**Background**

An offshore contractor inspects and repairs wellheads and pipelines from its own ships. It needs a work-class underwater ROV with two manipulators: one to hold the vehicle to a structure, one to work beside it. The maker is a welding and machining shop for offshore equipment. It has no moulding or press shop.

**Goals**

- Work at 3,000 m in sea water, sealed to IP68.
- Make 3 knots ahead, and lift with at least 400 kgf.
- Work arm: 100 kg at full reach, with the hand turning through at least 160° in two planes.
- Holding arm: 181 kg at full reach, with at least 100° in two planes.
- Both arms: 1.9 m of reach from the slewing axis, six motions and a grip, endless turning of the hand, and a hold on the 19 mm T-bar handles of ISO 13628-8.
- Carry 200 kg of tools (weight in air) on the front deck.
- Float up by itself if power fails, with 10 to 40 kg in hand.

**Constraints**

- At most 4.4 m long with the arms stowed, 2.0 m wide and 2.6 m high.
- At most 3,500 kg in air.
- Hangs from its tether. The lifting point bears the vehicle and 2,000 kg more, at 2 g and up to 15° from the vertical.
- The ship's tether is 28 mm thick, with optical fibres, and gives up to 90 kW at 3,300 V, 400 Hz.
- Must take knocks from its launch cage at 0.3 m/s.
- Six vehicles a year. Factory cost: 1.6 million euros each, with no more than 30,000 euros of special tooling in all.

The designer's answer:

**What the depth, the hook and the current ask**

- At 3,000 m the sea presses with 302 bar. Whatever can work in oil is filled and compensated; only what must stay dry gets a pressure hull.
- Drag at 3 knots, with a drag coefficient of 1: ½ × 1,025 × 1.543² × (1.75 × 1.95 m) = 4.2 kN.
- My first mass budget is 2,450 kg. Depth-rated foam, oil and trim lead bring the estimate to 3,140 kg, and I size for that. The hook pull is 2 × 9.81 × (3,140 + 2,000) = 101 kN.
- A straight work arm would make the vehicle 4.8 m long, so both arms fold at the elbow.

**Choices sized at the limits**

| Choice | Loses | Wins |
|---|---|---|
| Thrust ahead | Two fore-and-aft units: 2 × 1.95 = 3.9 kN, below the drag, and no side force | Four at 45°: 4 × 1.95 × cos 45° = 5.5 kN |
| Lift | Two upright units: 398 kgf before any loss | Three: 541 kgf after cant, about 460 after blockage |
| Work arm's wrist | Cylinder on a lever: 80° from its best angle, cos 80° leaves 17% of the torque | Vane actuators: even torque over 180° |
| Frame | Steel: four times the wet weight for the same section | Welded aluminium |
| Motor drives | Special drives that work in oil at 302 bar | Stock drives in one dry bottle; the cost aim decides |

**One thruster, seven times**

Each propeller takes 49 N m at 1,500 rpm. An 11 N m motor behind a 5:1 gear gives 53. The motor runs in oil, so its wall bears almost no pressure. The lift units are canted about 25°, so that most of each jet misses the vehicle.

**Hanging 100 kN on a light frame**

The termination stands on two 55 mm pins, 120 mm apart, which keep it upright. A 60 mm plate takes them to two cross beams, with a box section on each side against twist. Under a straight pull a cross beam bends between its posts with 50 kN × 530 / 4 = 6.6 kN m, or about 39 MPa at its flood hole. A pull that leans 15° fore and aft acts at the tether's mouth, 490 mm above the pins, so one pin sees 97 / 2 + 26 × 490 / 120 = 155 kN. That bends it to about 154 MPa, and 316 yields at 205. A 15° lean sideways would bend a 40 mm plate to about 130 MPa at the boxes' welds, where softened 6061 may yield; 60 mm makes that 130 × (40 / 60)² = 58 MPa.

All closed members have flood and vent holes.

**Floating level**

Foam of 400 kg/m³ lifts 625 kg per cubic metre, so 2.2 m³ lifts 1.4 t. It fills the top and the bays of the frame, which puts buoyancy 370 mm above weight. The 60 mm lug plate, with its clevis and pins, weighs 10.6 kg more in water than a 40 mm one would, and takes the room of 10.4 L of foam, or 6.5 kg of lift. A block of 27.5 L under the middle deck, between the rows of lead, gives these 17 kg back. Ten lead weights of 19.7 kg hang low on the stringers. Tools on the front deck take the place of seven to ten of them.

**Two arms, two kinds of joint**

The holding arm needs force over 120°, so every joint but the roll has a cylinder. The work arm has vanes, except at the shoulder, where 5 kN m comes cheaper from a cylinder. Both hands roll on hydraulic motors. Payload torque at full reach or in the pose named, against the torque there at 207 bar, in kN m:

| Axis | Work arm: asks / gives | Holding arm: asks / gives |
|---|---|---|
| Slewing, 11° of tilt | 0.4 / 1.3 | 0.7 / 2.0 |
| Shoulder | 2.0 / 5.1 | 3.5 / 6.7 |
| Elbow | 1.1 / 1.6 | 2.1 / 2.8 |
| Wrist pitch | 0.58 / 0.75 | 1.2 / 1.9 |
| Wrist yaw at its stop, knuckle hanging | 0.44 / 0.75 | 0.71 / 0.65 |
| Roll, load 100 mm off axis | 0.10 / 0.205 | 0.18 / 0.205 |

The arms' own weight in air adds about 0.3 at the elbows and 0.7 to 0.9 at the shoulders. A single vane pushes its rotor sideways: the elbow's bushes see 82 MPa and bear 140. Load-holding valves act as brakes. The pump gives 39 L/min at 207 bar, which is 13.5 kW from a 15 kW motor.

**The dry bottle**

The bottle is a tube of 340 mm outside and 260.8 mm inside. Its hoop stress is 2 × 30.2 × 170² / (170² − 130.4²) = 147 MPa, in 6061-T6. The drives shed their heat through the chassis edges into the wall.

**Plastic on aluminium**

In a dive, polyethylene shrinks on the frame by up to 0.6%. At the outermost screw of a side fender, 1,200 mm from the middle, that is 7.2 mm, so the screw has a slot of ±8 mm. The bow plates and aft panels slide too.

**Pieces and processes at six a year**

| Family | Material | Process, and what it asks |
|---|---|---|
| Frame | aluminium 6061-T6; folded stools 5052-H32 | Sawn sections and cut plate, MIG-welded in a jig |
| Ducts, propellers | aluminium A356 | Sand-cast, 42 of each a year; only faces, bores and threads are machined |
| Motor housings, bottle, compensators | mostly 6061-T6 | Turned or milled; seal and bearing seats in one set-up where they must agree |
| Arm links | 6061-T6 | Cut cheeks, milled blocks; the welded arms are bored after welding |
| Arms' through pins | stainless 17-4PH | Turned, aged, ground |
| Jaws, claw fingers | stainless 316 | Milled; fingers cut from plate first |
| Skins | ASA; 5052-H32 at the stern | Flat sheet, routed or laser-cut; only the bow plates are cranked |
| Fenders | HDPE | Sawn half-round profile |
| Floats | syntactic foam | Sawn or routed blocks, bonded |
| Termination | stainless 316 | Turned and milled |

Moulded skins would use up the tooling money, so the panels stay flat.

I buy the transformer, rectifier, pump set, valve packs, cylinders, vane cartridges, wrist motors, gears, navigator, cameras and lamps.

**Hoses and cables**

The arms' main hoses cross the slewing, shoulder and elbow axes, so their length hardly changes; those to the wrists have slack loops. Each thruster has its own socket on the bottle and an oil hose beside its cable. One compensator serves the junction box and rectifier, another the thrusters. The reservoirs keep the valve packs and the work arm's joints full.

**Building and opening it**

Weld the frame, then add fenders and lead. Fit transformer, bottle, pump, valves and box, then the cameras. Hang the thrusters, bolt on the arms and fit the nose. Lower the bonded foam, draw it down with four tie rods, close the skins and pin on the termination. Then lay the cables and hoses between the units, fill and bleed. A side hatch comes off with two screws and rests on two pegs meanwhile.

**Check against the brief**

| Target | Verdict |
|---|---|
| 3,000 m, IP68 | To be tested |
| 3 knots | To be tested: 5.5 kN standing still against 4.2 kN of drag. The thrust lost at speed and the tether's drag have to be worked out first |
| 400 kgf of lift | To be tested: 460 estimated |
| 100 kg, work arm | Torque met at full reach; structure to be tested. At the shoulder's upper stop 1.6 kN m is left, where a level forearm asks about 1.7: too little, though not at full reach. A bigger bore or a lower stop has to cure it |
| 181 kg, holding arm | Torque met at full reach; structure to be tested. Missed in about the last 12° toward stow, where its cylinders near dead centre, and by up to about 15% at the wrist's stops in the worst poses. Neither is at full reach or within the 100° asked: there the yaw gives at least 35.4 kN × 21 mm = 0.74 kN m against 1.78 × 0.463 × sin 50° = 0.63, and the pitch 32.8 kN × 48 mm = 1.6 against 1.2. The load chart must mark the weak poses |
| Hand angles | Met: 180° against 160°, and 120° against 100° |
| 1.9 m of reach | Met: 2.17 and 2.14 m |
| Six motions, grip, endless roll | Met: five joints and the roll, which has no stop; a rotary union feeds the jaw |
| T-bar handles | Met: crossed grooves in the jaws, 17 mm wide and 5 deep; an eye in the claw that shuts to 16 mm, with 22 mm between the thumbs for the stem |
| 200 kg of tools | Floats by estimate, but 5 to 11° bow down until the stern thruster levels it; to be tested |
| 10 to 40 kg in hand | 26 kg estimated; to be tested |
| Size | Met: 3.91 × 1.75 × 2.29 m, within 4.4 × 2.0 × 2.6 |
| 3,500 kg | Met by estimate: 3,140 |
| Lifting point | To be tested by proof load: about 58 MPa at the boxes' welds in a 15° lean sideways |
| Tether and supply | Bore met: 30 mm for 28. Supply met at rated load: √3 × 3,300 V × 15 A = 86 kVA of 90 kW. Seven drives at their 18 A peak would ask 7 × 3 A × 600 V = 12.6 kW more, so the controller has to cap their sum |
| Cage knocks | Open: the stowed work arm stands 1.06 m ahead of the bow fender. What ½ × 3,140 × 0.3² = 141 J, and the entrained water's share, do to it must be calculated, then tested |
| Six a year | Not shown: the processes need no permanent moulds or press tools, but the shop hours per vehicle have to be added up |
| Cost and tooling | Not costed, so neither limit is shown to hold; quotes have to settle both. Flat skins, stock drives and one thruster type serve them |

One more weak spot: if the holding arm slews against a blocked claw, its forearm seams may yield locally, and a damaged seam could later drop the load, on deck too. The forearm's ties and seams have to bear the slewing cylinder at its relief pressure, which turns the arm with up to 47 kN × 75 mm = 3.5 kN m, and this need is missed. Before release I have to work out what the seams see in the worst pose, and which ties and welds bear it. The model still lacks this strengthening.

design.py (build123d, millimetres) builds the pieces and their assembly, and ends with product, the parts list, where each made piece names the folder of its shop programs. Its other words: bodies: what moves as one, the first standing still; joins: how the copies of a body hold; joints: a tree, each at 0 in the pose drawn; loops: pins that close a linkage; couples: gears, screws, belts and cables; cables: drawn only; order: each copy with the way it comes from, and how far; show: about six seconds of the product at work; carries: the load of its use; yearly: how many are made in a year; spec: the ratings, loads, sizes and flows of such a product; drives: what moves each axis; tools: tool points with their payload; balances: it walks, flies, swims or balances; tolerances: datums, sizes and fits that matter, by piece. Part 1 of 6:

FILE: design.py
"""Work-class ROV with seven ducted thrusters and two seven-function hydraulic arms."""

import cmath
import itertools
import math
from collections import defaultdict, namedtuple
from contextlib import contextmanager
from functools import cache

from build123d import *


def pm(value):
    return -value, value


def polar(r, degrees):
    return r * math.cos(math.radians(degrees)), r * math.sin(math.radians(degrees))


X, Y, Z = Vector(1, 0, 0), Vector(0, 1, 0), Vector(0, 0, 1)  # aft, starboard, up
CUT, KEEP = Mode.SUBTRACT, Mode.INTERSECT
ABOVE, BELOW = (Align.CENTER, Align.CENTER, Align.MIN), (Align.CENTER, Align.CENTER, Align.MAX)

# Metric screws: pitch, clearance hole, cap head, key
Metric = namedtuple("Metric", "pitch hole head key")
metric = {3: Metric(0.5, 3.4, 5.5, 2.5), 4: Metric(0.7, 4.5, 7, 3), 5: Metric(0.8, 5.5, 8.5, 4), 6: Metric(1, 6.6, 10, 5),
          8: Metric(1.25, 9, 13, 6), 10: Metric(1.5, 11, 16, 8), 12: Metric(1.75, 13.5, 18, 10), 16: Metric(2, 17.5, 24, 14), 24: Metric(3, 26, 36, 19)}
port_pitch = {8: 1, 10: 1, 12: 1.5, 16: 1.5, 24: 1.5}  # fine threads: ISO 9974 oil ports, bulkhead connectors, IEC 60947-5-2 switches
press_fit, glue_gap, slide_fit = 0.02, 0.04, 0.02  # on the diameter: dowels in their seats; bonded rings; the outer rings of bearings, which go in by hand
gasket_t, gasket_gap = 2, 1.6  # flat rubber is squeezed by a fifth
shim_t = 0.5  # peeled at assembly, to set the bearings' end play
sunk_head = 2.24  # ISO 10642 head over thread diameter
Round = namedtuple("Round", "a b r")  # an outline wraps this circle

# Frame
sides = {"port": -1, "starboard": 1}
length, half_width, deck_z, deck_t = 2700, 800, 150, 10
rail_w, rail_wall, base_h, weld_land = 80, 6, deck_z - deck_t, 9
skin_t, upper_z0, upper_z1, roof_z = 20, 1380, 1530, 1950
skin_y = half_width - skin_t
upper_y, upper_h, upper_x0, beam_half = skin_y - rail_w / 2, upper_z1 - upper_z0, 40, skin_y - rail_w
lift_x, post_reach, post_y, post_d, post_wall, cross_beam_wall = 1310, 540, 265, 100, 8, 10
post_x = (lift_x - post_reach, lift_x + post_reach)
bow_post_x, bow_post_lean, stern_post_x = 50, 7, 2650
end_beam_x, end_beam_w, end_beam_wall, end_beam_hole = 230, 60, 8, 80
stern_beam_x, pedestal_beam_x = 2160, (466, 280)  # under the stern thruster's stand, and the port and starboard pedestals
vent_d = 12  # lets the air out of the top of each closed member
access_d = 20  # a screw goes in through a box section's inner wall and clamps its outer one
fender_r, fender_pitch = deck_z / 2, 400
fender_strain, skin_strain = 0.006, 0.0042  # HDPE and ASA shrink on the frame in the cold and pressure of a dive, so their screws slide in slots
deck_panel, deck_hole, deck_pitch, deck_rows = length / 3, 36, 60, (*range(-640, -339, 50), *range(-150, 151, 50), *range(340, 641, 50))
brace_x, brace_t, brace_top = 2685, 15, 755
girder_t, girder_z0 = 15, 1130
lug_t, lug_r, lug_foot, lift_pins = 60, 60, 290, [(x, 1800) for x in pm(60)]  # two pins keep the termination upright
lift_pin_d, lift_pin_head, lift_box = 55, 66, (60, 120, 8)
shelf_t, shelf_half, nose_bar = 15, 230, 40
thruster_x, thruster_y, thruster_z, hanger_t = (545, 2262), 600, 1135, 20
well_x, well_y, well_r, stern_well_x = 150, 500, 250, 2400
# The lift thrusters are canted so that their jets miss the vehicle: the fore ones blow forward and inward, between the arms, the stern one aft over the brace.
Stand = namedtuple("Stand", "lean twist height")  # it leans away from its well, and the thruster is twisted on it
fore_stand, stern_stand = Stand(15, 20, 95), Stand(25, 0, 75)
stand_t, stand_half, stand_y = 40, 94, -80  # full thrust bends the stand's root to 10 MPa
stand_foot_l, stand_foot_y, stand_foot_t = 200, (-86, 34), 12  # a wedge, welded over both webs of the rail
tie_y = 560

# Skin screws (x, z); all but those of the hatches go in from inside
bow_screws = [(bow_post_x + (z - deck_z) * math.tan(math.radians(bow_post_lean)), z) for z in range(250, 1151, 225)]
stern_screws = [(stern_post_x, z) for z in (250, 700, 1150)]
bow_rail_screws, fore_panel_screws, aft_panel_screws = [(120, 1455), (340, 1455), (440, 1455)], [(590, 1455), (685, 1455)], [(1950, 1470), (2240, 1470), (2520, 1470)]
hatch_screws = [(970, 1470), (1722, 1495)]
hatch_pegs, peg_d, peg_hole = [(1100, 1490), (1600, 1490)], 10, 12.5  # a hatch hangs on these while its screws are out, and has room to shrink

# What stands on the deck: centre, and bolts from it
Foot = namedtuple("Foot", "x y dx dy")
transformer_foot, pump_foot, filter_foot, gyro_foot = Foot(lift_x, 0, 150, 150), Foot(2440, 60, 140, 260), Foot(2110, -520, 45, 20), Foot(2060, 550, 95, 95)
reservoir_feet = [Foot(2080, y, 105, 105) for y in pm(210)]
anode_feet = [Foot(x, 490, 150, 0) for x in (1090, 1600)]  # 16,000 Ah, for two years in the sea at 0.8 A
manifold_foot, arm_manifold_foot, earth_foot = Foot(1300, 400, 100, 0), Foot(1050, 400, 100, 0), Foot(1020, -340, 90, 0)
feet = [transformer_foot, pump_foot, filter_foot, gyro_foot, manifold_foot, arm_manifold_foot, earth_foot, *reservoir_feet, *anode_feet]
log_d = 140  # the Doppler log looks through the deck
upright_x, upright_y, upright_w, upright_top, box_screw_z = (535, 1190), -558, 40, 765, (440, 700)
box_z0, box_z1 = 395, 745
Rack = namedtuple("Rack", "x y half top")
main_rack, arm_rack, rack_t, pack_z0 = Rack(1315, 680, 400, 660), Rack(520, 230, 180, 600), 12, 300
stool_x, stool_y, stool_w, stool_d, stool_h, stool_t, stool_bend = (1460, 1830), -540, 224, 200, 130, 5, 8
band_z, band_screw, back_plate_t, tie_bolt_r = 440, 116, 10, 86
port_arm_at, starboard_arm_at, pedestal_t = (46, -505), (170, 460), 20
port_base_bolts, starboard_base_bolts = [(-170, 85), (-420, 85), (-170, -180), (-420, -180)], [polar(107, 45 + 90 * k) for k in range(4)]
bottle_x, bottle_z, saddle_screws = lift_x, 935, [(-90, 1155), (90, 1155)]
rectifier_screws, nose_screws = [(y, z) for y in pm(315) for z in (890, 1080)], [(y, 1568) for y in range(-180, 181, 60)]
pan_x, pan_bolt, pan_flange_t, nose_bar_screws = -50, 52, 8, (-150, -90, 90, 150)  # pan drive and nose are screwed on from below

# Electronics bottle: z along it, y up
bottle_d, bottle_wall, bottle_half, bottle_cap_d, bottle_cap_t, bottle_bolt_r, bottle_o_ring = 340, 40, 345, 360, 60, 160, (288, 5)
bottle_bore = bottle_d - 2 * bottle_wall + 0.8  # honed, for the spigots and the gap pads
socket_cap_t, bottle_spigot, bottle_screw_seat = 80, 20, 50
bottle_sockets = [polar(105, 22.5 * k + 11.25) for k in range(16)]
saddle_t, saddle_ear, clamp_gap = 20, 198, 3
chassis_w, chassis_t, chassis_z, chassis_bar, chassis_hole = bottle_bore - 3, 20, (-300, bottle_half - bottle_spigot), 30, 40
gap_pad_t = 1.8  # the drives' 1.2 kW go through the chassis's edges to the tube, with 45 K of rise
power_socket, fibre_socket, bottle_earth = 7, 15, (*polar(140, 247.5), socket_cap_t)
rectifier_socket, pump_socket = 9, 10
bottle_vents = [(x, -55) for x in pm(30)]  # the seals are tried by vacuum through one; the other lets off pressure before a cap is undone
drive_spots = [(x, z) for z in (-225, -80, 65, 210) for x in pm(48)]  # seven drives and the 26 V converter
unit_screw, controller_z, multiplexer_z, bus_block_z, bus_way = 62, -150, 140, 255, (104, 24)  # bus_way: place and diameter
feed_bend = 42  # the 600 V feed turns through a slot in the chassis on three diameters

# Plugs on the boards
plug_h = 6
controller_plugs = {"inlet": (-60, 18.8), "bus": (28, -8), "link": (12, -29), "torque": (30, -29), "leak": (46, -29)}
outlet_plugs = [(-34 + 15 * k, 11) for k in range(7)]  # lamps, cameras, main valves, arm valves, navigator, multiplexer, junction box
node_plug, probe_plug, switch_plug, level_plug = (-60, 28), (54, 28), (56, 10), (50, 578)
coil_plugs, sensor_plugs = [(-40 + 26 * k, -29) for k in range(4)], [(30 - 22 * k, 28) for k in range(3)]

# Junction box: x along it, y up, z out of the window
box_l, box_h, box_d, box_wall, box_floor, box_ear_t, window_t, bezel_t = 615, box_z1 - box_z0, 117, 28, 15, 15, 20, 10
box_x = sum(upright_x) / 2
box_screws = [(x, y) for x in range(-297, 298, 66) for y in pm(164)] + [(x, y) for x in pm(297) for y in (-98, -33, 33, 98)]
window_hole = 8.5  # the acrylic shrinks on the box without bearing on its screws
window_plugs = [(-222, 5), (-135, -80), (120, -80), (140, 55), (140, 122)]
box_bleed = (255, box_h / 2, 66)  # through the top wall, so that no air stays under the ceiling
box_sockets = [(x, 110) for x in (-200, 20, 100, 180)]  # tether, fibre, transformer, level sensors
box_oil_port, box_earths, terminal_rail_at, box_board_at = (240, 110), [(-30, 40), (150, -120)], (-110, -50), (160, -40)

# Compensator: z from its seat; the oil is on top, the spring and the sea below. 160 mm of stroke hold 2.5 L, a tenth of box and rectifier.
# It is drawn as filled, with 2.2 L at 0.53 bar; 302 bar and 23 K of cooling take 0.95 L and leave 0.36 bar; the switch warns at 0.9 L.
comp_d, comp_bore, comp_cap_d, comp_cap_t, comp_h, comp_neck, comp_stem, sea_hole_z = 160, 148, 190, 15, 265, (40, 53), 20, 60
comp_floor, comp_ceiling, barrel_z, barrel_top = 6, 257, 11, 182  # the band covers the joint of barrel and head
piston_z, comp_piston_d, comp_piston_l, comp_crown_t, comp_spring = 117, 136, 90, 12, (8, 120, 295, 6)  # the crown's height; spring: wire, outside, free length, coils
diaphragm_t, diaphragm_fold, diaphragm_bead, diaphragm_squeeze = 1, 99, (77.8, 174.6, 178), 0.6  # the bottom of its fold; radius, floor and top of the bead's room
stem_l, stem_seat, guide_d, guide_z, guide_flange_t, guide_screw_r, level_switch_z = 204, 3, 40, (-26, 70), 16, 36, -14
band_h, foot_t = 45, 10
manifold_ports, manifold_h, earth_lugs, nipple_l = range(-72, 73, 18), 45, range(-64, 65, 16), 22
comp_outlet_z = deck_z + stool_h + comp_h + comp_neck[1] + nipple_l

main_rows, arm_rows = (375, 530), (350, 440)  # heights of the valve packs' ports
rectifier_plug, pump_plug = (70, 290, 1000), (-150, 300, 240)  # their control sockets
pan_h, tilt_bolt, camera_y, camera_z, nose_cable_y = 60, 52, 110, 1392, (0, 150)

# Thruster: z toward the outlet, y toward the mounting pad
duct_r, duct_end_r, throat_r, mouth_r, duct_half = 213, 210, 183, 192, 90
pad_y, pad_half, pad_bolt = 225, 52, 35
strut_r, strut_w, spider_t = 201, 16, 20
rim_screws = [polar(strut_r, 90 * k) for k in range(4)]  # they blank the outlet's threads for a guard
prop_r, prop_pitch, blade_half_angle, blade_z = 179, 195, 26, -6
hub_d, hub_z0, hub_z1, hub_bore = 56, -40, 28, 20
motor_w, motor_corner, motor_bolt = 120, 18, 47
motor_z0, motor_z1, spigot_l, cap_t = -300, -130, 10, 16
cone_d, cone_z, cone_tip_z = 80, -duct_half - spider_t, -44
stator_d, stator_bore, rotor_d, rotor_bore, stator_z, stator_l, rotor_l = 105, 68, 66, 30, -282, 110, 80  # 11 N m take 20 kPa in the air gap
gear_d, gear_l, gear_pilot, gear_bolt_r, gear_ratio, gear_z = 100, 28, 2.5, 43, 5, motor_z1 - spigot_l
carrier_tang, sun_tang = (24, 16, 12), (14, 10, 14)  # diameter, across the flats, length
bleed_at, drain_at = (0, 32.5, -66), (0, -40, motor_z0 - cap_t)  # the top and the bottom of the oil, with the thruster level or upright
nose_bearing, nose_bearing_z, tail_bearing, tail_bearing_z = (25, 52, 15), (gear_z + gear_pilot + shim_t, -97), (20, 42, 12), -302  # 6205 and 6004
shaft_seal, shaft_seal_z, seal_head, seal_room_d = (25, 40, 7.5), -57.5, (39, 23), 44  # EN 12756 mechanical seal: its seat; its head's diameter and working length
bellows_grip = 0.3  # a side, on the shaft
motor_o_ring, motor_groove_d = (101, 2.5), 101
shaft_end_z, key_z0, key_l, key_w, key_floor = 6, -34, 32, 6, 6.5  # DIN 6885 key
hub_keyway_r, cast_fillet = key_floor + key_w + 0.3, 3
terminal_z0, terminal_z1, terminal_half, terminal_h, terminal_screw, lead_z = -306, -264, 46, 30, (38, -278), -286
socket_x, socket_y, tail_room = 17, 76, 3
lead_room = (-31, 31, lead_z - 8, lead_z + 10, 5)
thruster_torque, thruster_peak, thruster_rpm = 53, 63, 1500  # after the gear; this pitch takes 49 N m (KQ 0.013) and gives about 1,950 N (KT 0.185): 560 kgf ahead from four

# Both arms. A link lies along x from its own pivot, with y across and z toward its back.
# Every cylinder's eye fills its fork, and each cylinder bottoms at the ends of its joint's range.
# The through pins are of 17-4 PH aged to H1150 (yield 725 MPa): at the relief pressure the port elbow's, the worst, bends to 390 MPa.
pin_hrc = 33
pin_d, pin_play, pin_head, pin_seat, cheek_t = 25, 0.06, 36, 6, 20
slim_head_t, slim_seat = 4, 3  # the port forearm's pins keep 12 mm of each thin cheek to bear on, with 135 MPa at most
stub_pilot, stub_flange, stub_screw_r = 32, 70, 25
dowel_d = 16  # dowels take the shear of the screwed joints at the arms' roots
bush_d, bush_l, bush_flange, bush_lip = 32, 14, 42, 1.5  # a fork leaves 1 mm of side play over the flanges
oil_bar, relief_bar = 207, 240
base_washer = (17, 30, 3)  # ISO 7089
Ram = namedtuple("Ram", "bore outside rod closed stroke foot head sleeve", defaults=[0])  # foot, head: widths of the cross tubes; sleeve: over the head's stepped ends
ram_eye_r, ram_sleeve_d, piston_l, gland_l = 22, 34, 22, 28
keeper_holes, anode_stud = (27, 42), 6  # from a pin's centre; on the inboard side the farther hole takes a button anode
keeper_r, keeper_depth, pin_centre = (24, 16), 1.5, 6  # the spot face round a pin and its two holes; the centre hole in a pin's head
port_thread, stand_pipe_d, short_pipe_l, long_pipe_l, tail_l, banjo_h = 6, 10, 25, 38, 16, 9  # M8 oil fittings

# Wrist: z along the tool, from the back of the housing
wrist_l, wrist_cap_t, wrist_cap_r, wrist_shoulder_d, wrist_block_l = 104, 10, 56, 86, 66
wrist_bearing, wrist_bearing_z, wrist_seal = (70, 100, 16), (23.5, 77.5), (70, 85, 8)
wrist_motor_d, wrist_motor_l, wrist_motor_screw, wrist_hex = 80, 52, 25, 24
# The jaw cylinder's stem plugs into the motor's rotary union. The oil that opens the jaw enters at its tip; that which shuts it enters between its two O-rings,
# and runs to the rod side in the gap between cylinder and spindle, which an O-ring closes at each end.
oil_stab, stab_o_ring, stab_ring_z, stab_port_z, oil_way_d = (12, 22), (9.5, 1.5), (8, 20), 14, 2.5
jaw_floor, jaw_piston_l, jaw_head, jaw_step_z, jaw_o_rings = 12, 16, (47, 12), 33, (((42, 2.5), 29.7), ((43, 2.5), 108))  # head: diameter, length; rings: size, place
wrist_o_ring, wrist_cap_o_ring, motor_dowel_d, motor_flat = (76, 2.5), (96, 2.5), 10, 37
diamond_shank_l, diamond_head_l, diamond_sunk = 13, 10, 0.5  # the motor's second dowel is a diamond pin, whose shank ends under the pocket's floor
diamond_head_d, diamond_land, diamond_flank = motor_dowel_d - 0.05, 3.5, 30
motor_ports = [(7, -43), (7, -26), (-7, -34.5), (-7, -17.5), (7, -9)]  # two for the roll, two for the jaw; drain oil with the resolver's lead
spindle_z, jaw_ram_d, jaw_ram_z, jaw_ram_bore, jaw_rod_d = (2, 116), 46, 26, 40, 16
palm_t, palm_screws = 16, [(x, y) for x in pm(25) for y in pm(14.5)]
palm_z, palm_dowels, palm_dowel_d, palm_dowel_play = spindle_z[1] + palm_t, [(x, 0) for x in pm(29)], 6, 0.03

# Grippers: z from the face of the palm, x the way the fingers open
cross_pin_x, cross_pin_z, cross_floor, finger_t, lever_t = 14, 33, 14, 12, 24
Slider = namedtuple("Slider", "pin length width thickness")  # a bronze block on the crosshead's pin, which bears flat in a lever's slot
claw_slider, jaw_slider, slider_r, slot_play = Slider(12, 18, 17, finger_t), Slider(10, 14, 14, lever_t), 3.2, 0.5

# Port arm: a cylinder at every joint
port_shoulder, port_upper_l, port_fore_l, port_knuckle_l, port_block_x = (155, 397), 790, 528, 205, 65
port_pose = {"shoulder": 104, "elbow": -130, "wrist pitch": -64}
port_range = {"azimuth": (-67, 53), "shoulder": (-135, 0), "elbow": (-5, 130), "wrist pitch": (-60, 60), "wrist yaw": (-60, 60)}
yoke_w, port_upper_w, port_fore_w, fore_cheek_t = 184, 140, 96, 15
forearm_pin_l = port_fore_w + 2 * (slim_head_t - slim_seat)
base_plate_t, base_z = 30, deck_z + pedestal_t
yoke_gap = bush_lip + 0.5
yoke_z = (base_z + base_plate_t + yoke_gap, base_z + base_plate_t + yoke_gap + yoke_w)
base_top = yoke_z[1] + yoke_gap + base_plate_t
azimuth_lever, azimuth_foot = (12, -74), (-330, -50)
web_y, web_t, web_rows, web_screws = (30, -130), 50, pm(13), (-150, -235, -345, -430)  # the slewed load racks each web's joints with 0.9 kN m, and they gape at 2.5
web_dowels, yoke_dowels = (-185, -390), [(69, 232), (69, 362)]
yoke_screws, guard_screws = [(69, z) for z in (265, 297, 329)], [(-375, -45), (-435, -45)]
port_shoulder_foot, port_shoulder_head, elbow_foot, elbow_head = (207, 237), (566, -96), (210, 20), (80, -52)
pitch_foot, pitch_head, yaw_trunnion, yaw_lever, yaw_pin_d = (178, -45), (-76, 37), (120, 16), 35, 16
azimuth_ram, port_shoulder_ram = Ram(50, 62, 28, 266, 131, yoke_w + 2, 50), Ram(50, 62, 28, 438, 302, 142, 98)
elbow_ram, pitch_ram, yaw_ram = Ram(63, 72, 32, 488, 176, 98, 64), Ram(50, 58, 22, 290, 143, 64, 64, 98), Ram(50, 58, 18, 54, 62, 98, 28)
upper_cheek_outline = [Round(0, 0, 50), (143, -82, 100), (232, -130, 80), (591, -130, 40), (680, -60, 120), Round(port_upper_l, 0, 50), (745, 55), (110, 55)]
upper_cheek_pockets = [[(722, 42), (614, 42), (606, -8)], [(590, -12), (600, 42), (516, 42), (500, -28)], [(486, -30), (502, 42), (406, 42), (388, -32)],
                       [(374, -32), (392, 42), (298, 42), (281, -26)], [(267, -25), (284, 42), (150, 38), (156, -10)], [(490, -116), (372, -68), (358, -116)],
                       [(344, -116), (358, -66), (254, -56), (238, -114)], [(224, -110), (240, -54), (135, -48)]]
upper_cheek_relief = [(515, -135), (510, -104, 40), (380, -56, 200), (90, -36, 11), (75, -75), (225, -135)]
fore_cheek_outline = [Round(0, 0, 50), Round(*elbow_head, 38), (250, -74, 100), (415, -35, 100), Round(port_fore_l, 0, 33), (462, 23, 25), (436, 24, 20), (412, 60), (10, 60)]
fore_cheek_pockets = [[(66, 40), (84, 2), (158, -12), (142, 40)], [(156, 40), (172, -14), (258, -14), (240, 40)], [(254, 40), (272, -12), (338, 2), (326, 40)], [(340, 40), (351, 5), (404, 16), (396, 40)]]
ridge_screws, back_t, ridge_t = (65, 165, 265), 12, 15  # the ridge is a cover, screwed along its middle to the forearm's tie
# Ties between the cheeks keep the open links from twisting. Their seams, and those of back and hose loop, are bevelled and MIG-welded through
tie_bar_t, shoulder_tie, elbow_tie = 40, (45, 155, 2), (505, 655, 15)  # start, end, underside
forearm_tie, forearm_tie_room = [(38, -14), (165, -14), (280, 30), (280, 50), (38, 50)], [(50, -2), (163, -2), (267, 38), (50, 38)]  # its slope clears the pitch cylinder
wrist_tie, wrist_tie_slope = [Round(-98, 10, 19), Round(0, 0, 29)], 12  # from the wrist pin; it lies along the pitch rod at its lowest
rod_groove_w, rod_groove_floor = 26, 13
back_hose_way = (170, 50)  # place and diameter
loop_x, loop_t, loop_r, loop_bar, loop_h = 162, 12, 54, 20, 105  # guards the hose where it enters the back
fore_cheek_holes, ear_holes, claw_palm_holes = [(330, -25), (420, 5), (440, -12)], [(x, z) for x in (24, 62) for z in pm(32)], [(x, 30) for x in pm(39)]
fork_screws, hood_screws, hood_t = [(x, y) for x in (106, 136) for y in pm(60)], [(22, y) for y in pm(35)], 3
hood_half, hood_bend, ridge_r = port_upper_w / 2 + 4, 4, 12
port_wrist_d, port_wrist_screws = 146, [(x, y) for x in pm(20) for y in pm(58)]
claw_pivot, claw_pin_d, claw_gap, claw_w, claw_stroke, claw_grip_z = (80, 57), 20, 72, 102, 48, 200
thumb_y, tine_y, claw_eye = 17, 29.5, (11, 124)  # an ISO 13628-8 T-bar: its 19 mm stem passes between the thumbs, and the eye shuts to 16 mm
claw_spacer_bore, claw_bush, link_bush = claw_pin_d + 0.5, (20.06, 23, finger_t), (12.06, 14, 40)

# Starboard arm: vane actuators, and a cylinder at the shoulder
starboard_shoulder, starboard_upper_l, starboard_fore_l, starboard_knuckle_l, starboard_block_x = (130, 430), 920, 530, 140, 64
starboard_pose = {"shoulder": 61.5, "elbow": -133.5, "wrist pitch": 51}
starboard_range = {"azimuth": (-120, 120), "shoulder": (-105, 15), "elbow": (-27, 243), "wrist pitch": (-141, 39), "wrist yaw": (-90, 90)}
Vane = namedtuple("Vane", "outside chamber hub length bearing friction")  # diameters of case, chamber and hub; the length of the single vane; the bearings' friction
spline_teeth, spline_bore, spline_d, spline_w = 10, 42, 52, 6  # DIN 5464, on the shafts' ends
azimuth_vane = Vane(146, 134, 71, 44, (65, 100, 23), 0)
# The oil pushes a single vane's rotor sideways: at the relief pressure with 136 kN at the elbow and 116 kN at the wrist, or 82 and 71 MPa on bushes that bear 140.
elbow_vane, wrist_vane = Vane(134, 122, 58, 63, (55, 60, 15), 0.04), Vane(108, 96, 58, 63, (55, 60, 15), 0.04)
hub_land, running_gap, resolver_gap = 3, 0.5, 0.3  # between chamber and bush; between faces that turn on each other; the resolver's air gap
vane_wall, vane_play, vane_yield, resolver_l, vane_key = 7, 0.15, 0.9, 6, (10, 4)  # the chamber's end walls; a tenth of the torque is lost in the seals
vane_seal, azimuth_seal, azimuth_o_ring, azimuth_gland_l = (55, 90, 7), (65, 85, 7), (96, 2.5), 9
shaft_port_r, case_ports = 12, (-17, 0, 17)  # two for the working oil, one for the drain oil with the resolver's lead
link_w, elbow_r = 120, 73  # sized round bought cartridges that lift the payload
strap_t, cover_h, port_cover_h, yaw_cover_h, hose_notch, boom_t, boom_skin, tenon_play = 10, 12, 20, 32, 13, 10, 6, 0.4
strap_y, thrust_washer_t, boom_seat = link_w / 2 + 1, 0.8, 3
boom_pin_l = link_w + 2 * (pin_seat - boom_seat)
azimuth_d, azimuth_flange, azimuth_floor = 180, (245, 20), 4
azimuth_cover_t, azimuth_cover_r, azimuth_screws, azimuth_screw_seat = 20, 81, 12, 8.5  # the bearings' thrust, 50 kN with shoulder and vane stalled, bends the cover to 130 MPa
azimuth_case_l = azimuth_vane.length + resolver_l + 2 * (vane_wall + azimuth_vane.bearing[2] + azimuth_gland_l)
azimuth_top = base_z + azimuth_floor + azimuth_case_l + shim_t
turret_z, turret_screws, turret_dowels = azimuth_top + azimuth_cover_t + 1.5, [(44, z) for z in (370, 399, 428)], [(46, 345), (46, 453)]
turret_socket, turret_spline, turret_cap = 80, 22, (64, 8)  # the journal takes the arm's moment with 45 MPa, the spline its torque
turret_y, turret_w = link_w / 2 + 2, 160
turret_top = turret_z + turret_socket + turret_spline + turret_cap[1]
azimuth_z = (base_z + azimuth_floor + azimuth_top - shim_t) / 2
azimuth_shaft_top = turret_top - turret_cap[1] - 0.5 - azimuth_z
pod_z, pod_d, pod_screws = 420, 130, [(-42, y) for y in pm(36)]
pod_ports = [(y, z) for z in pm(20) for y in pm(28)]  # pressure, return, cable, compensation oil
starboard_ram, starboard_ram_foot, starboard_ram_head = Ram(50, 62, 28, 340, 213, 98, 122), (433, -22), (145, 305)
crank_low, crank_high, belly, boom_heel = (737, 15), (764, 157), (495, -60), (20, 64)
boom_inlet, elbow_anode, forearm_anode = 150, (800, 60), (375, 28)
boom_tie, boom_tie_at = (120, 60, 8), (65, -45)  # a box section across the boom's open end; its centre, along and under the back
bay_ports, gallery_y = [(x, -46) for x in range(226, 380, 17)], -26  # pressure, return, and two each for pitch, yaw, roll and jaw
bay_socket, bay_oil_port, bay_bleed = (233, 0), (349, 0), (376, -8)  # supply with bus; the hose to the reservoirs
bay_drains = [(x, 0) for x in (262, 291, 320)]  # open nipples: the drain oil of pitch, yaw and roll comes in round the resolvers' leads
tenon_outline, tenon_screws = [crank_low, crank_high, (756, 147, 11), (680, 137, 5), (667, 16, 5), (733, 24, 11)], [(688, 38), (720, 42), (700, 118), (738, 124)]
elbow_strap_screws, wrist_strap_screws = [(x, z) for x in (166, 194) for z in pm(27)], [(x, z) for x in (84, 114) for z in pm(22)]
elbow_strap_holes, wrist_strap_holes = [(x, z) for x in (60, 140) for z in pm(42)], [(50, z) for z in pm(45)]  # M6, for hose clips and tooling
crank_holes = [(800, 88), (796, 104), (792, 120), (770, 108), (778, 30), (764, 24), (750, 18), (752, 50)]
knuckle_holes, wrist_block_holes = [(63, z) for z in range(-42, 43, 28)], [(100, z) for z in range(-39, 40, 26)] + [(120, -39), (120, -13)]
barrel_hole_z, barrel_hole_angles, knuckle_groove, cover_rib = 82, (60, 120, 240, 300), (72, 80, 3), (24, 5)
bay, lid_t, subplate_t, servo_h = (215, 390, 41, 81), 8, 14, (24, 38)  # oil-filled, for the wrist's valves and their board
lid_screws = [(x, y) for x in range(226, 379, 38) for y in pm(51)] + [(x, y) for x in (207, 398) for y in pm(20)]
lid_rim = (160, starboard_fore_l - starboard_block_x - 4, *pm(strap_y), 5)
bay_x, servo_x, board_holes, board_t, standoff_l = 302, (239, 281, 323, 365), [(x, y) for x in pm(70) for y in pm(30)], 1.6, 12
fore_half = 57
bay_top = fore_half - lid_t - gasket_gap
bay_floor = bay_top - bay[3]
starboard_wrist_d, starboard_wrist_screws = 126, [(x, y) for x in pm(37.5) for y in pm(37.5)]
crank_pivot, idler_pivot, jaw_link_l, jaw_link_r, jaw_gap, jaw_w, jaw_stroke, jaw_grip_z, jaw_pin_d = (42, 45), (16, 82), 70, 11, 42, 66, 23, 186, 12
bar_groove = (17, 5)  # crossed, for the 19 mm bar and stem of an ISO 13628-8 T-bar

# Skin outlines (x, z); the nose's is (y, z)
nose_x, nose_t, nose_half, nose_z0, nose_z1 = -385, 20, 668, 1590, 1860
crown_x, tail_x, tail_z, crank_x, crank_r = (290, 2360), 2750, 1850, -210, 40
nose_slope = math.degrees(math.atan2(roof_z - nose_z1, crown_x[0] - nose_x))
crank_angle = math.degrees(math.atan2(half_width - nose_half - 12, crank_x - nose_x - nose_t))
cheek_l = math.hypot(half_width - nose_half - 12, crank_x - nose_x - nose_t) - 1
crank_start = crank_x + (crank_r + skin_t) * math.tan(math.radians(crank_angle / 2))
crank_z = nose_z1 + (crank_x - nose_x) * math.tan(math.radians(nose_slope))
bow_outline = [(118, 1127), (0, deck_z), (460, deck_z), (460, 303), (213, 700), (297, 1343), (568, 1343), (317, roof_z), (crown_x[0], roof_z)]
bow_window = [(127, 615), (127, 260), (345, 260)]
stern_outline = [(2147, deck_z), (length, deck_z), (2745, 1503), (2391, 1353), (2471, 826), (2147, 320)]
stern_window = [(2484, 630), (2259, 267), (2484, 267)]
seam = 4
upper_panel_outline = [(318, roof_z), (495, 1522), (2747, 1600), (tail_x, tail_z), (crown_x[1], roof_z)]
fore_panel_outline = [(497, 1522 - seam), (569, 1343), (937 - seam, 1060), (897 - seam, 1536 - seam)]
hatch_outline = [(897, 1536 - seam), (937, 1057), (975, 1026), (1690, 1026), (1813, 1127), (1788, 1567 - seam)]
aft_panel_outline = [(1788 + seam, 1567 - seam), (1813 + seam, 1131), (2070, 1355, 10), (2391, 1355), (2745, 1505), (2747, 1600 - seam)]
button_d, button_t = 52, 8
nose_outline = [(0, 1369), (106, 1405), (106, 1543), (234, 1543), (234, 1449), (334, 1481), (334, 1543), (428, 1543), (428, 1512), (nose_half, nose_z0),
                (nose_half, nose_z1), (615, nose_z1), (615, 1812), (555, 1812), (555, nose_z1)]
lamp_y, lamp_z, lamp_hole, lamp_bolt, lamp_flange_t = 447, 1725, 160, 95, 8
roof_t, well_front_x, lift_well_r = 10, -310, 320
foam_h = (roof_z - upper_z1) / 2
foam_gap, end_bay_half, flank_y = 6, 500, 315  # blocks that hang in the upper frame's bays
fore_bay = (end_beam_x + end_beam_w + foam_gap, post_x[0] - post_d / 2 - foam_gap)
belly_x, belly_y, belly_z, belly_rake = 440, (35, 200), 960, 30  # raked, clear of the fore thrusters' inlets; the cables run between the two
cheek_float_z, lamp_room = (nose_z0, 1820), (-205, 112)  # each side of the nose, round lamp and duct
skid_float_z, centre_float_x, middle_float_x = 10, 890, (905, 1795)  # under the fore and middle decks, inside the base frame
mid_bay = (post_x[0] + post_d / 2 + foam_gap, post_x[1] - post_d / 2 - foam_gap)
keel_y, bay_y = (lug_t / 2 + lift_box[0] + foam_gap, post_y - girder_t / 2 - foam_gap), (post_y + girder_t / 2 + foam_gap, beam_half - foam_gap)
flank_front, tether_way = (1160, 930), (1110, sum(keel_y) / 2, 60)
hatch_float_x, hatch_float_z, hatch_float_w = (1010, 1700), 1042, 150  # clear of the thrusters' jets
tie_seat, tie_washer, tie_l = 40, (17, 90, 6), 580

# Trim lead hangs on the stringers' inner faces, most of it amidships as drawn. For tools on the fore deck their wet weight is taken off, and the rest goes to the stern places.
trim_weight, trim_screws = (140, 100, 125), pm(40)
trim_places = [s * x for s in pm(1) for x in (75, 225, 375, 890, 1040, 1190)]  # from the middle of a stringer
trim_fitted = {"port": (-225, -75, 75, 225, 375, 890, 1040), "starboard": (75, 225, 375)}

# Lifting termination
clevis_w, clevis_z0, clevis_slot_z, bullet_z, bullet_d = 140, 1745, 1955, 2030, 116
clevis_foot = (105, 1850)  # half length and top of the wide part that takes the pins
collar_d, collar_z, neck_d, neck_z, neck_top = 150, (2162, 2181), 60, 2229, 2290
bullet_thread, bullet_thread_l, neck_thread, neck_thread_l, tether_bore = 80, 50, 48, 25, 30  # for a 28 mm tether
potting_d, potting_l = 60, 140
lock_z, lock_l, lock_dog = 2003, 25, (8.5, 6)  # two dog-point screws pin the bullet's thread


def outline(nodes, spot, normal):
    """A face through corners (a, b), rounded corners (a, b, r) and circles Round(a, b, r)."""
    centres = [complex(n[0], n[1]) for n in nodes]
    if sum((p.conjugate() * q).imag for p, q in zip(centres, centres[1:] + centres[:1])) < 0:
        nodes, centres = nodes[::-1], centres[::-1]
    radii = [n.r if isinstance(n, Round) else 0 for n in nodes]
    runs = []
    for p, q, r, s in zip(centres, centres[1:] + centres[:1], radii, radii[1:] + radii[:1]):
        way = (q - p) / abs(q - p) * cmath.exp(1j * math.asin((r - s) / abs(q - p)))
        runs.append((p - 1j * way * r, q - 1j * way * s, way))
    turns = []
    for node, centre, (_, start, before), (end, _, after) in zip(nodes, centres, runs[-1:] + runs[:-1], runs):
        angle = cmath.phase(after / before)
        if isinstance(node, Round):
            angle %= 2 * math.pi
        elif len(node) == 3:
            back = node[2] * math.tan(abs(angle) / 2)
            start, end = centre - before * back, centre + after * back
            centre = start + 1j * before * math.copysign(node[2], angle)
        turns.append([Vector(spot(p.real, p.imag)) for p in (start, centre + (start - centre) * cmath.exp(0.5j * angle), end)])
    edges = []
    for (start, middle, end), following in zip(turns, turns[1:] + turns[:1]):
        if (end - start).length > 1e-6:
            edges.append(Edge.make_three_point_arc(start, middle, end))
        if (following[0] - end).length > 1e-6:
            edges.append(Edge.make_line(end, following[0]))
    face = Face(Wire(edges))
    return face if face.normal_at().dot(normal) > 0 else -face


def plan(nodes, z=0):
    return outline(nodes, lambda a, b: (a, b, z), Z)


def side(nodes, y=0):
    return outline(nodes, lambda a, b: (a, y, b), Y)


def front(nodes, x=0):
    return outline(nodes, lambda a, b: (x, a, b), X)


def rounded(corners, r):
    return [(a, b, r) for a, b in corners] if r else list(corners)


def oblong(a0, a1, b0, b1, r=0):
    return rounded([(a0, b0), (a1, b0), (a1, b1), (a0, b1)], r)


def square(width, r=0):
    return oblong(-width / 2, width / 2, -width / 2, width / 2, r)


def both_sides(half):
    """Completes an outline that is symmetric about a = 0."""
    return half + [n._replace(a=-n.a) if isinstance(n, Round) else (-n[0], *n[1:]) for n in half[::-1] if n[0]]


def ring(bore_d, outside_d, z0, z1):
    """The section of a plain ring about z."""
    return side(oblong(bore_d / 2, outside_d / 2, z0, z1))


def grid(xs, ys, zs):
    return list(itertools.product(*(v if isinstance(v, (tuple, list, range)) else [v] for v in (xs, ys, zs))))


def circle_of(count, r, z, start=0):
    return [(*polar(r, start + 360 * k / count), z) for k in range(count)]


def at_x(points, x):
    return [(x, a, b) for a, b in points]


def at_y(points, y):
    return [(a, y, b) for a, b in points]


def at_z(points, z):
    return [(p[0], p[1], z) for p in points]


def facing(point, out):
    return Plane(point, z_dir=out).location


def boss(points, out, d, height):
    """Round bosses that stand on a face looking toward out."""
    with Locations(*[facing(p, out) for p in points]):
        Cylinder(d / 2, height, align=ABOVE)


def drill(points, out, d, depth):
    """Flat-bottomed holes into a face looking toward out."""
    with Locations(*[facing(p, out) for p in points]):
        Cylinder(d / 2, depth, align=BELOW, mode=CUT)


def lead_in(points, out, d, size=0.6):
    with Locations(*[facing(p, out) for p in points]):
        Cone(d / 2, d / 2 + size, size, align=BELOW, mode=CUT)


def tap(points, out, m, depth):
    """Blind threads; the core hole runs three pitches deeper."""
    drill(points, out, m, depth)
    drill(points, out, m - metric[m].pitch, depth + 3 * metric[m].pitch)


def tap_port(points, out, m, depth, reach):
    """Fine threads for a fitting; the core hole runs on as its passage."""
    drill(points, out, m, depth)
    drill(points, out, m - port_pitch[m], reach)


def clear(points, out, m, depth):
    drill(points, out, metric[m].hole, depth)


def countersink(points, out, m, depth):
    clear(points, out, m, depth)
    lead_in(points, out, metric[m].hole, (sunk_head * m - metric[m].hole) / 2)


def counterbore(points, out, m, depth, seat):
    clear(points, out, m, depth)
    drill(points, out, metric[m].head + 1, seat)


def mirrored(part):
    with BuildPart() as other:
        add(part.mirror(Plane.XZ))
    return other.part


def make_cap_screw(m, length):
    with BuildPart() as screw:
        revolve(side([(0, -length), (m / 2, -length), (m / 2, 0), (metric[m].head / 2, 0), (metric[m].head / 2, m), (0, m)]), Axis.Z)
        extrude(plan(hexagon(metric[m].key), 0.45 * m), m, mode=CUT)
    return screw.part


def make_sunk_screw(m, length):
    rim = sunk_head * m / 2
    with BuildPart() as screw:
        revolve(side([(0, -length), (m / 2, -length), (m / 2, m / 2 - rim), (rim, 0), (0, 0)]), Axis.Z)
        extrude(plan(hexagon(round(0.63 * m)), -0.44 * m), m, mode=CUT)
    return screw.part


def hexagon(flats):
    return [polar(flats / math.sqrt(3), 60 * k) for k in range(6)]


def make_lock_nut(m, flats, hexagon_h, height):
    with BuildPart() as nut:
        extrude(plan(hexagon(flats)), hexagon_h)
        revolve(side([(0, hexagon_h), (0.47 * flats, hexagon_h), (0.4 * flats, height), (0, height)]), Axis.Z)
        drill([(0, 0, height)], Z, m, height)
    return nut.part


def make_ring(bore_d, outside_d, width):
    with BuildPart() as plain:
        revolve(ring(bore_d, outside_d, 0, width), Axis.Z)
    return plain.part


def make_grommet(hole_d, plate_t):
    r = hole_d / 2
    with BuildPart() as grommet:
        revolve(side([(r - 4, -2.5), (r + 2, -2.5), (r + 2, 0), (r, 0), (r, plate_t), (r + 2, plate_t), (r + 2, plate_t + 2.5), (r - 4, plate_t + 2.5)]), Axis.Z)
    return grommet.part


def make_gasket(rim, opening, screws, m):
    with BuildPart() as gasket:
        extrude(plan(rim), gasket_t / 2, both=True)
        extrude(plan(opening), gasket_t, both=True, mode=CUT)
        clear(at_z(screws, gasket_t / 2), Z, m, gasket_t)
    return gasket.part


def make_dowel(d, length):
    with BuildPart() as dowel:
        Cylinder(d / 2, length, align=ABOVE)
        chamfer(dowel.edges().filter_by(GeomType.CIRCLE), 1)
    return dowel.part


def make_diamond_pin():
    """Its head bears on two lands that face along y, and is relieved along x."""
    r, land = diamond_head_d / 2, diamond_land / 2
    corner = math.sqrt(r * r - land * land)
    waist = land + corner * math.tan(math.radians(diamond_flank))
    apex, top = waist / math.tan(math.radians(diamond_flank)), diamond_shank_l + diamond_head_l
    with BuildPart() as pin:
        revolve(side([(0, diamond_shank_l), (r, diamond_shank_l), (r, top - 1), (r - 1, top), (0, top)]), Axis.Z)
        extrude(plan(both_sides([(0, -apex), (waist, 0), (0, apex)])), top, mode=KEEP)
        Cylinder(motor_dowel_d / 2, diamond_shank_l, align=ABOVE)
        chamfer(pin.edges().group_by(Axis.Z)[0], 1)
    return pin.part


def ball_track(bore_d, outside_d, width, play=0):
    return ring(bore_d, (bore_d + outside_d) / 2 + 2 * play, width / 4 - play, 3 * width / 4 + play)


def make_inner_ring(bore_d, outside_d, width, balls=False):
    with BuildPart() as inner:
        revolve(ring(bore_d, bore_d + 0.32 * (outside_d - bore_d), 0, width), Axis.Z)
        if balls:
            revolve(ball_track(bore_d, outside_d, width), Axis.Z)
    return inner.part


def make_outer_ring(bore_d, outside_d, width, balls=False):
    with BuildPart() as outer:
        revolve(ring(bore_d + 0.32 * (outside_d - bore_d) + 0.1, outside_d, 0, width), Axis.Z)
        if balls:
            revolve(ball_track(bore_d, outside_d, width, 0.05), Axis.Z, mode=CUT)
    return outer.part


def make_o_ring(bore_d, cord):
    with BuildPart() as seal:
        Torus((bore_d + cord) / 2, cord / 2)
    return seal.part


def box_section(width, height, wall=rail_wall):
    with BuildSketch(mode=Mode.PRIVATE) as section:
        Rectangle(width, height)
        Rectangle(width - 2 * wall, height - 2 * wall, mode=CUT)
    return section.sketch


def wall_holes(spots, m):
    clear(at_y(spots, rail_w / 2), Y, m, rail_wall)
    drill(at_y(spots, -rail_w / 2), -Y, access_d, rail_wall)


def wall_slots(spots, anchor, m, strain):
    """A polymer keeps its place at the anchor; each screw away from it slides on its line to that point."""
    for spot in spots:
        run = Vector(spot) - Vector(anchor)
        if travel := math.ceil(strain * run.length):
            ends = [Vector(spot) + reach * run.normalized() for reach in pm(travel)]
            extrude(side([Round(end.X, end.Y, metric[m].hole / 2) for end in ends], rail_w / 2), -rail_wall, mode=CUT)


def fender_bolts(span):
    count = int(span // fender_pitch) + 1
    return [(k - (count - 1) / 2) * fender_pitch for k in range(count)]


def vents(xs, width, height, wall=rail_wall):
    """In the side of a box along x, just under its top wall."""
    drill(grid(xs, -width / 2, (height - vent_d) / 2 - wall - 1), -Y, vent_d, wall)


def base_rail(span, bolts=(), strain=0):
    """A box along x; the sea floods it from underneath, and the air leaves by the vents."""
    with BuildPart() as rail:
        extrude(Plane.YZ * box_section(rail_w, base_h), span / 2, both=True)
        drill(grid(pm(span / 2 - 100), 0, -base_h / 2), -Z, 16, rail_wall)
        vents(pm(span / 2 - 100), rail_w, base_h)
        if bolts:
            level = fender_r - base_h / 2
            spots = [(x, level) for x in bolts]
            wall_holes(spots, 10)
            wall_slots(spots, (0, level), 10, strain)
    return rail.part


def make_base_side_rail():
    return base_rail(length, fender_bolts(length), fender_strain)


def make_base_end_rail():
    return base_rail(2 * (half_width - rail_w), fender_bolts(2 * beam_half), fender_strain)


def make_stringer():
    return base_rail(length - 2 * rail_w, [x + screw for x in trim_places for screw in trim_screws])


def make_outrigger():
    return base_rail(half_width - post_y - 1.5 * rail_w)


def foot_bolts(foot, z):
    return sorted({(foot.x + a, foot.y + b, z) for a in pm(foot.dx) for b in pm(foot.dy)})


def deck(panel):
    x0, x1 = panel * deck_panel, (panel + 1) * deck_panel
    taken = [*feet, *[Foot(x, stool_y, stool_w / 2, stool_d / 2) for x in stool_x], *[Foot(x, upright_y, 10, 10) for x in upright_x],
             Foot(port_arm_at[0] + 220, port_arm_at[1] + 45, 250, 170), Foot(*starboard_arm_at, 130, 130)]
    holes = [(x + deck_pitch / 2 * (row % 2), y, deck_t) for row, y in enumerate(deck_rows) for x in range(120, length - 120, deck_pitch)]
    holes = [(x, y, z) for x, y, z in holes if x0 + 29 < x < x1 - 29 and all(abs(x - f.x) > f.dx + deck_hole or abs(y - f.y) > f.dy + deck_hole for f in taken)]
    with BuildPart() as plate:
        extrude(plan(oblong(max(x0, weld_land), min(x1, length - weld_land), *pm(half_width - weld_land))), deck_t)
        drill(holes, Z, deck_hole, deck_t)
        if threads := [p for foot in feet for p in foot_bolts(foot, deck_t) if x0 < p[0] < x1]:
            drill(threads, Z, 10, deck_t)
        if x0 < gyro_foot.x < x1:
            drill([(gyro_foot.x, gyro_foot.y, deck_t)], Z, log_d + 4, deck_t)
    return plate.part


def make_fore_deck():
    return deck(0)


def make_middle_deck():
    return deck(1)


def make_aft_deck():
    return deck(2)


def make_post():
    with BuildPart() as post:
        revolve(ring(post_d - 2 * post_wall, post_d, deck_z, upper_z0), Axis.Z)
        drill(grid(0, post_d / 2, (deck_z + 60, upper_z0 - 60)), Y, 10, 12)  # flood holes
    return post.part


def make_starboard_bow_post():
    """Built upright; its ends are cut to lie on the deck and under the rail."""
    slope, stretch = math.tan(math.radians(bow_post_lean)), 1 / math.cos(math.radians(bow_post_lean))
    top = (upper_z0 - deck_z) * stretch
    with BuildPart() as post:
        extrude(Pos(0, 0, -rail_w) * box_section(rail_w, rail_w), top + 2 * rail_w)
        extrude(side([(x, z + x * slope) for x, z in oblong(*pm(rail_w), 0, top)]), rail_w, both=True, mode=KEEP)
        spots = [(0, (z - deck_z) * stretch) for _, z in bow_screws]
        wall_holes(spots, 6)
        wall_slots(spots, spots[0], 6, skin_strain)
        drill(grid(0, -rail_w / 2, (20, top - 20)), -Y, vent_d, rail_wall)
    return post.part


def make_port_bow_post():
    return mirrored(make_starboard_bow_post())

def make_stern_post():
    with BuildPart() as post:
        extrude(Pos(0, 0, deck_z) * box_section(rail_w, rail_w), upper_z0 - deck_z)
        wall_holes([(0, z) for _, z in stern_screws], 8)
        drill(grid(-rail_w / 2, 0, (deck_z + 20, upper_z0 - 20)), -X, vent_d, rail_wall)
    return post.part


def make_starboard_upper_rail():
    with BuildPart() as rail:
        extrude(Pos(upper_x0, 0, upper_z0 + upper_h / 2) * (Plane.YZ * box_section(rail_w, upper_h)), length - upper_x0)
        wall_holes(bow_rail_screws + fore_panel_screws + aft_panel_screws, 6)
        wall_slots(bow_rail_screws, bow_screws[0], 6, skin_strain)
        wall_slots(aft_panel_screws, aft_panel_screws[1], 6, skin_strain)
        drill(at_y(hatch_screws, rail_w / 2), Y, 6, rail_wall)
        drill(at_y(hatch_pegs, rail_w / 2), Y, peg_d - press_fit, rail_wall)
    return rail.part


def make_port_upper_rail():
    return mirrored(make_starboard_upper_rail())


def make_stern_beam():
    with BuildPart() as beam:
        extrude(Plane.YZ * box_section(rail_w, upper_h), beam_half, both=True)
        drill([(0, 0, -upper_h / 2)], -Z, 10, rail_wall)
        vents(pm(beam_half - 100), rail_w, upper_h)
    return beam.part


def make_cross_beam():
    with BuildPart() as beam:
        extrude(Plane.YZ * box_section(post_d, upper_h, cross_beam_wall), beam_half, both=True)
        clear(grid(pm(tie_y), 0, upper_h / 2), Z, 16, upper_h)
        drill([(0, 0, -upper_h / 2)], -Z, 10, 10)
        vents(pm(beam_half - 60), post_d, upper_h, cross_beam_wall)
    return beam.part


def make_end_beam():
    with BuildPart() as beam:
        extrude(front(oblong(*pm(upper_h / 2), 0, end_beam_w)), beam_half, both=True)
        extrude(front(oblong(*pm(upper_h / 2 - end_beam_wall), end_beam_wall, end_beam_w)), beam_half, both=True, mode=CUT)
        drill(grid(range(-600, 601, 150), 0, 0), -Z, end_beam_hole, end_beam_wall)
    return beam.part


def make_girder():
    with BuildPart() as girder:
        extrude(side(oblong(*pm(post_reach - post_d / 2), girder_z0, upper_z1 - 20)), girder_t)
        drill(grid((-360, -180, 0, 180, 360), girder_t, 1250), Y, 120, girder_t)
        drill(at_y(saddle_screws, girder_t), Y, 12, girder_t)
    return girder.part


def make_lift_beam():
    end, top = post_reach - post_d / 2, upper_z1 - 5
    with BuildPart() as beam:
        extrude(side(both_sides([(end, upper_z0), (end, top), (lug_foot, top, 80), Round(*lift_pins[1], lug_r)])), lug_t / 2, both=True)
        drill(at_y(lift_pins, lug_t / 2), Y, lift_pin_d, lug_t)
    return beam.part


def make_lift_box():
    """One on each side of the lift beam keeps it from twisting."""
    with BuildPart() as box:
        extrude(Plane.YZ * box_section(*lift_box), post_reach - post_d / 2, both=True)
        drill(grid(pm(400), 0, lift_box[1] / 2), Z, vent_d, lift_box[1])
    return box.part


def make_stern_brace():
    with BuildPart() as brace:
        extrude(front(both_sides([(beam_half, deck_z), (beam_half, brace_top + 90), (480, brace_top)])), brace_t)
        for window in ([(-300, 630), (300, 630), (0, 250)], *([(s * 130, 250), (s * 620, 250), (s * 620, 630), (s * 430, 630)] for s in pm(1))):
            extrude(front(rounded(window, 8)), brace_t, mode=CUT)
    return brace.part


def make_thruster_hanger():
    root = skin_y - thruster_y - 15
    with BuildPart() as hanger:
        extrude(plan([(170, root), (-170, root), Round(0, 0, 85)]), hanger_t)
        clear(circle_of(4, pad_bolt * math.sqrt(2), hanger_t), Z, 12, hanger_t)
    return hanger.part


def thruster_stand(stand):
    with BuildPart() as plate:
        extrude(side(both_sides([(stand_half, 0), (65, stand.height + 65, 15)])), stand_t / 2, both=True)
        clear([(x, stand_t / 2, stand.height + z) for x, z, _ in circle_of(4, pad_bolt * math.sqrt(2), 0, 45 - stand.twist)], Y, 12, stand_t)
    return plate.part


def make_thruster_stand():
    return thruster_stand(fore_stand)


def make_stern_stand():
    return thruster_stand(stern_stand)


def wedge_top(stand, y):
    return stand_foot_t + (stand_foot_y[1] - y) * math.tan(math.radians(stand.lean))


def stand_foot(stand):
    with BuildPart() as foot:
        extrude(front([(y, 0) for y in stand_foot_y] + [(y, wedge_top(stand, y)) for y in stand_foot_y[::-1]]), stand_foot_l / 2, both=True)
    return foot.part


def make_stand_foot():
    return stand_foot(fore_stand)


def make_stern_stand_foot():
    return stand_foot(stern_stand)


def make_nose_shelf():
    with BuildPart() as shelf:
        extrude(plan(oblong(nose_x + nose_t, crown_x[0], *pm(shelf_half))), shelf_t)
        drill(grid((pan_x - pan_bolt, pan_x + pan_bolt), pm(pan_bolt), shelf_t), Z, 6, shelf_t)
        clear(grid(nose_x + nose_t + nose_bar / 2, nose_bar_screws, shelf_t), Z, 10, shelf_t)
    return shelf.part


def make_nose_bar():
    with BuildPart() as bar:
        extrude(side(oblong(0, nose_bar, upper_z1 + shelf_t, upper_z1 + shelf_t + nose_bar)), shelf_half - 15, both=True)
        counterbore(at_x(nose_screws, nose_bar), X, 6, nose_bar, 7)
        tap(grid(nose_bar / 2, nose_bar_screws, upper_z1 + shelf_t), -Z, 10, 24)
    return bar.part


def make_upright():
    with BuildPart() as upright:
        extrude(plan(square(upright_w), deck_z), upright_top - deck_z)
        tap(grid(0, -upright_w / 2, box_screw_z), -Y, 8, 14)
    return upright.part


def make_box_shelf():
    with BuildPart() as shelf:
        extrude(plan([(upright_x[0] - 20, 0), (upright_x[0] - 20, -110, 10), (upright_x[1] + 20, -110, 10), (upright_x[1] + 20, 0)]), 15)
    return shelf.part


def pack_screws(rack):
    return [(x, z) for x in pm(rack.half - 25) for z in (pack_z0 + 25, rack.top - 75)]


def valve_rack(rack):
    with BuildPart() as frame:
        extrude(side(both_sides([(rack.half, rack.top, 10), (rack.half, deck_z)])), rack_t)
        extrude(side(oblong(*pm(rack.half - 50), deck_z + 40, pack_z0 - 50, 10)), rack_t, mode=CUT)
        extrude(side(oblong(*pm(rack.half - 50), pack_z0, rack.top - 50, 10)), rack_t, mode=CUT)
        drill(at_y(pack_screws(rack), rack_t), Y, 10, rack_t)
    return frame.part


def make_main_rack():
    return valve_rack(main_rack)


def make_arm_rack():
    return valve_rack(arm_rack)


def make_rectifier_plate():
    with BuildPart() as plate:
        extrude(front(oblong(-340, 340, 860, 1110, 15)), rack_t)
        drill(at_x(rectifier_screws, rack_t), X, 10, rack_t)
    return plate.part


def make_stool():
    with BuildPart() as stool:
        extrude(front(both_sides([(stool_d / 2, 0), (stool_d / 2, stool_h, stool_bend + stool_t)])), stool_w / 2, both=True)
        extrude(front(both_sides([(stool_d / 2 - stool_t, 0), (stool_d / 2 - stool_t, stool_h - stool_t, stool_bend)])), stool_w / 2, both=True, mode=CUT)
        drill(grid(pm(52), stool_d / 2, 60), Y, 56, stool_d)
        drill([(0, 0, stool_h)], Z, 100, stool_t)
        clear(circle_of(4, tie_bolt_r, stool_h, 45), Z, 8, stool_t)
    return stool.part


def make_stool_back():
    with BuildPart() as back:
        extrude(side(both_sides([(135, deck_z), (135, band_z + 35, 10)])), back_plate_t)
        drill(grid(pm(85), back_plate_t, (215, 350)), Y, 56, back_plate_t)
        drill(grid(pm(band_screw), back_plate_t, band_z), Y, 8, back_plate_t)
    return back.part


def make_port_pedestal():
    with BuildPart() as pedestal:
        extrude(plan(oblong(-465, 20, -215, 120, 15)), pedestal_t)
        drill(at_z(port_base_bolts, pedestal_t), Z, 16, pedestal_t)
    return pedestal.part


def make_starboard_pedestal():
    with BuildPart() as pedestal:
        extrude(plan(square(270, 30)), pedestal_t)
        drill(at_z(starboard_base_bolts, pedestal_t), Z, 16, pedestal_t)
    return pedestal.part


def fender(span, bolts):
    """A half-round bar along x whose ends are cut back at 45 degrees."""
    with BuildPart() as bar:
        Cylinder(fender_r, span, rotation=(0, 90, 0))
        extrude(plan(both_sides([(span / 2, 0), (span / 2 - 2 * fender_r, 2 * fender_r)])), deck_z, both=True, mode=KEEP)
        tap(grid(bolts, 0, 0), -Y, 10, 34)  # bolted from inside the frame
    return bar.part


def make_side_fender():
    return fender(length, fender_bolts(length))


def make_end_fender():
    return fender(2 * half_width, fender_bolts(2 * beam_half))


def make_bottle_tube():
    with BuildPart() as tube:
        revolve(ring(bottle_bore, bottle_d, *pm(bottle_half)), Axis.Z)
        for s in pm(1):
            tap(circle_of(8, bottle_bolt_r, s * bottle_half), s * Z, 8, 18)
    return tube.part


def bottle_cap(thickness, sockets):
    (groove, cord), spigot_r = bottle_o_ring, bottle_bore / 2 - 0.5
    with BuildPart() as cap:
        revolve(side([(0, -bottle_spigot), (spigot_r, -bottle_spigot), (spigot_r, 0), (bottle_cap_d / 2, 0), (bottle_cap_d / 2, thickness), (0, thickness)]), Axis.Z)
        revolve(ring(groove, groove + 2 * cord + 4, 0, 0.78 * cord), Axis.Z, mode=CUT)
        counterbore(circle_of(8, bottle_bolt_r, thickness), Z, 8, thickness, thickness - bottle_screw_seat)
        if sockets:
            for k, spot in enumerate(at_z(bottle_sockets, thickness)):
                m = 24 if k == power_socket else 16
                tap_port([spot], Z, m, m, thickness + bottle_spigot)
            tap_port(at_z(bottle_vents, thickness), Z, 16, 16, thickness + bottle_spigot)
            tap(grid(pm(50), (chassis_t + chassis_bar) / 2, -bottle_spigot), -Z, 8, 18)
            tap([bottle_earth], Z, 6, 10)
        else:
            tap([(0, 0, thickness)], Z, 8, 12)  # for a puller
    return cap.part


def make_blind_cap():
    return bottle_cap(bottle_cap_t, False)


def make_socket_cap():
    return bottle_cap(socket_cap_t, True)


def make_vent_fitting(height):
    with BuildPart() as fitting:
        extrude(plan(hexagon(22)), 8)
        boss([(0, 0, 0)], Z, 20, height)
        boss([(0, 0, 0)], -Z, 16, 11)
    return fitting.part
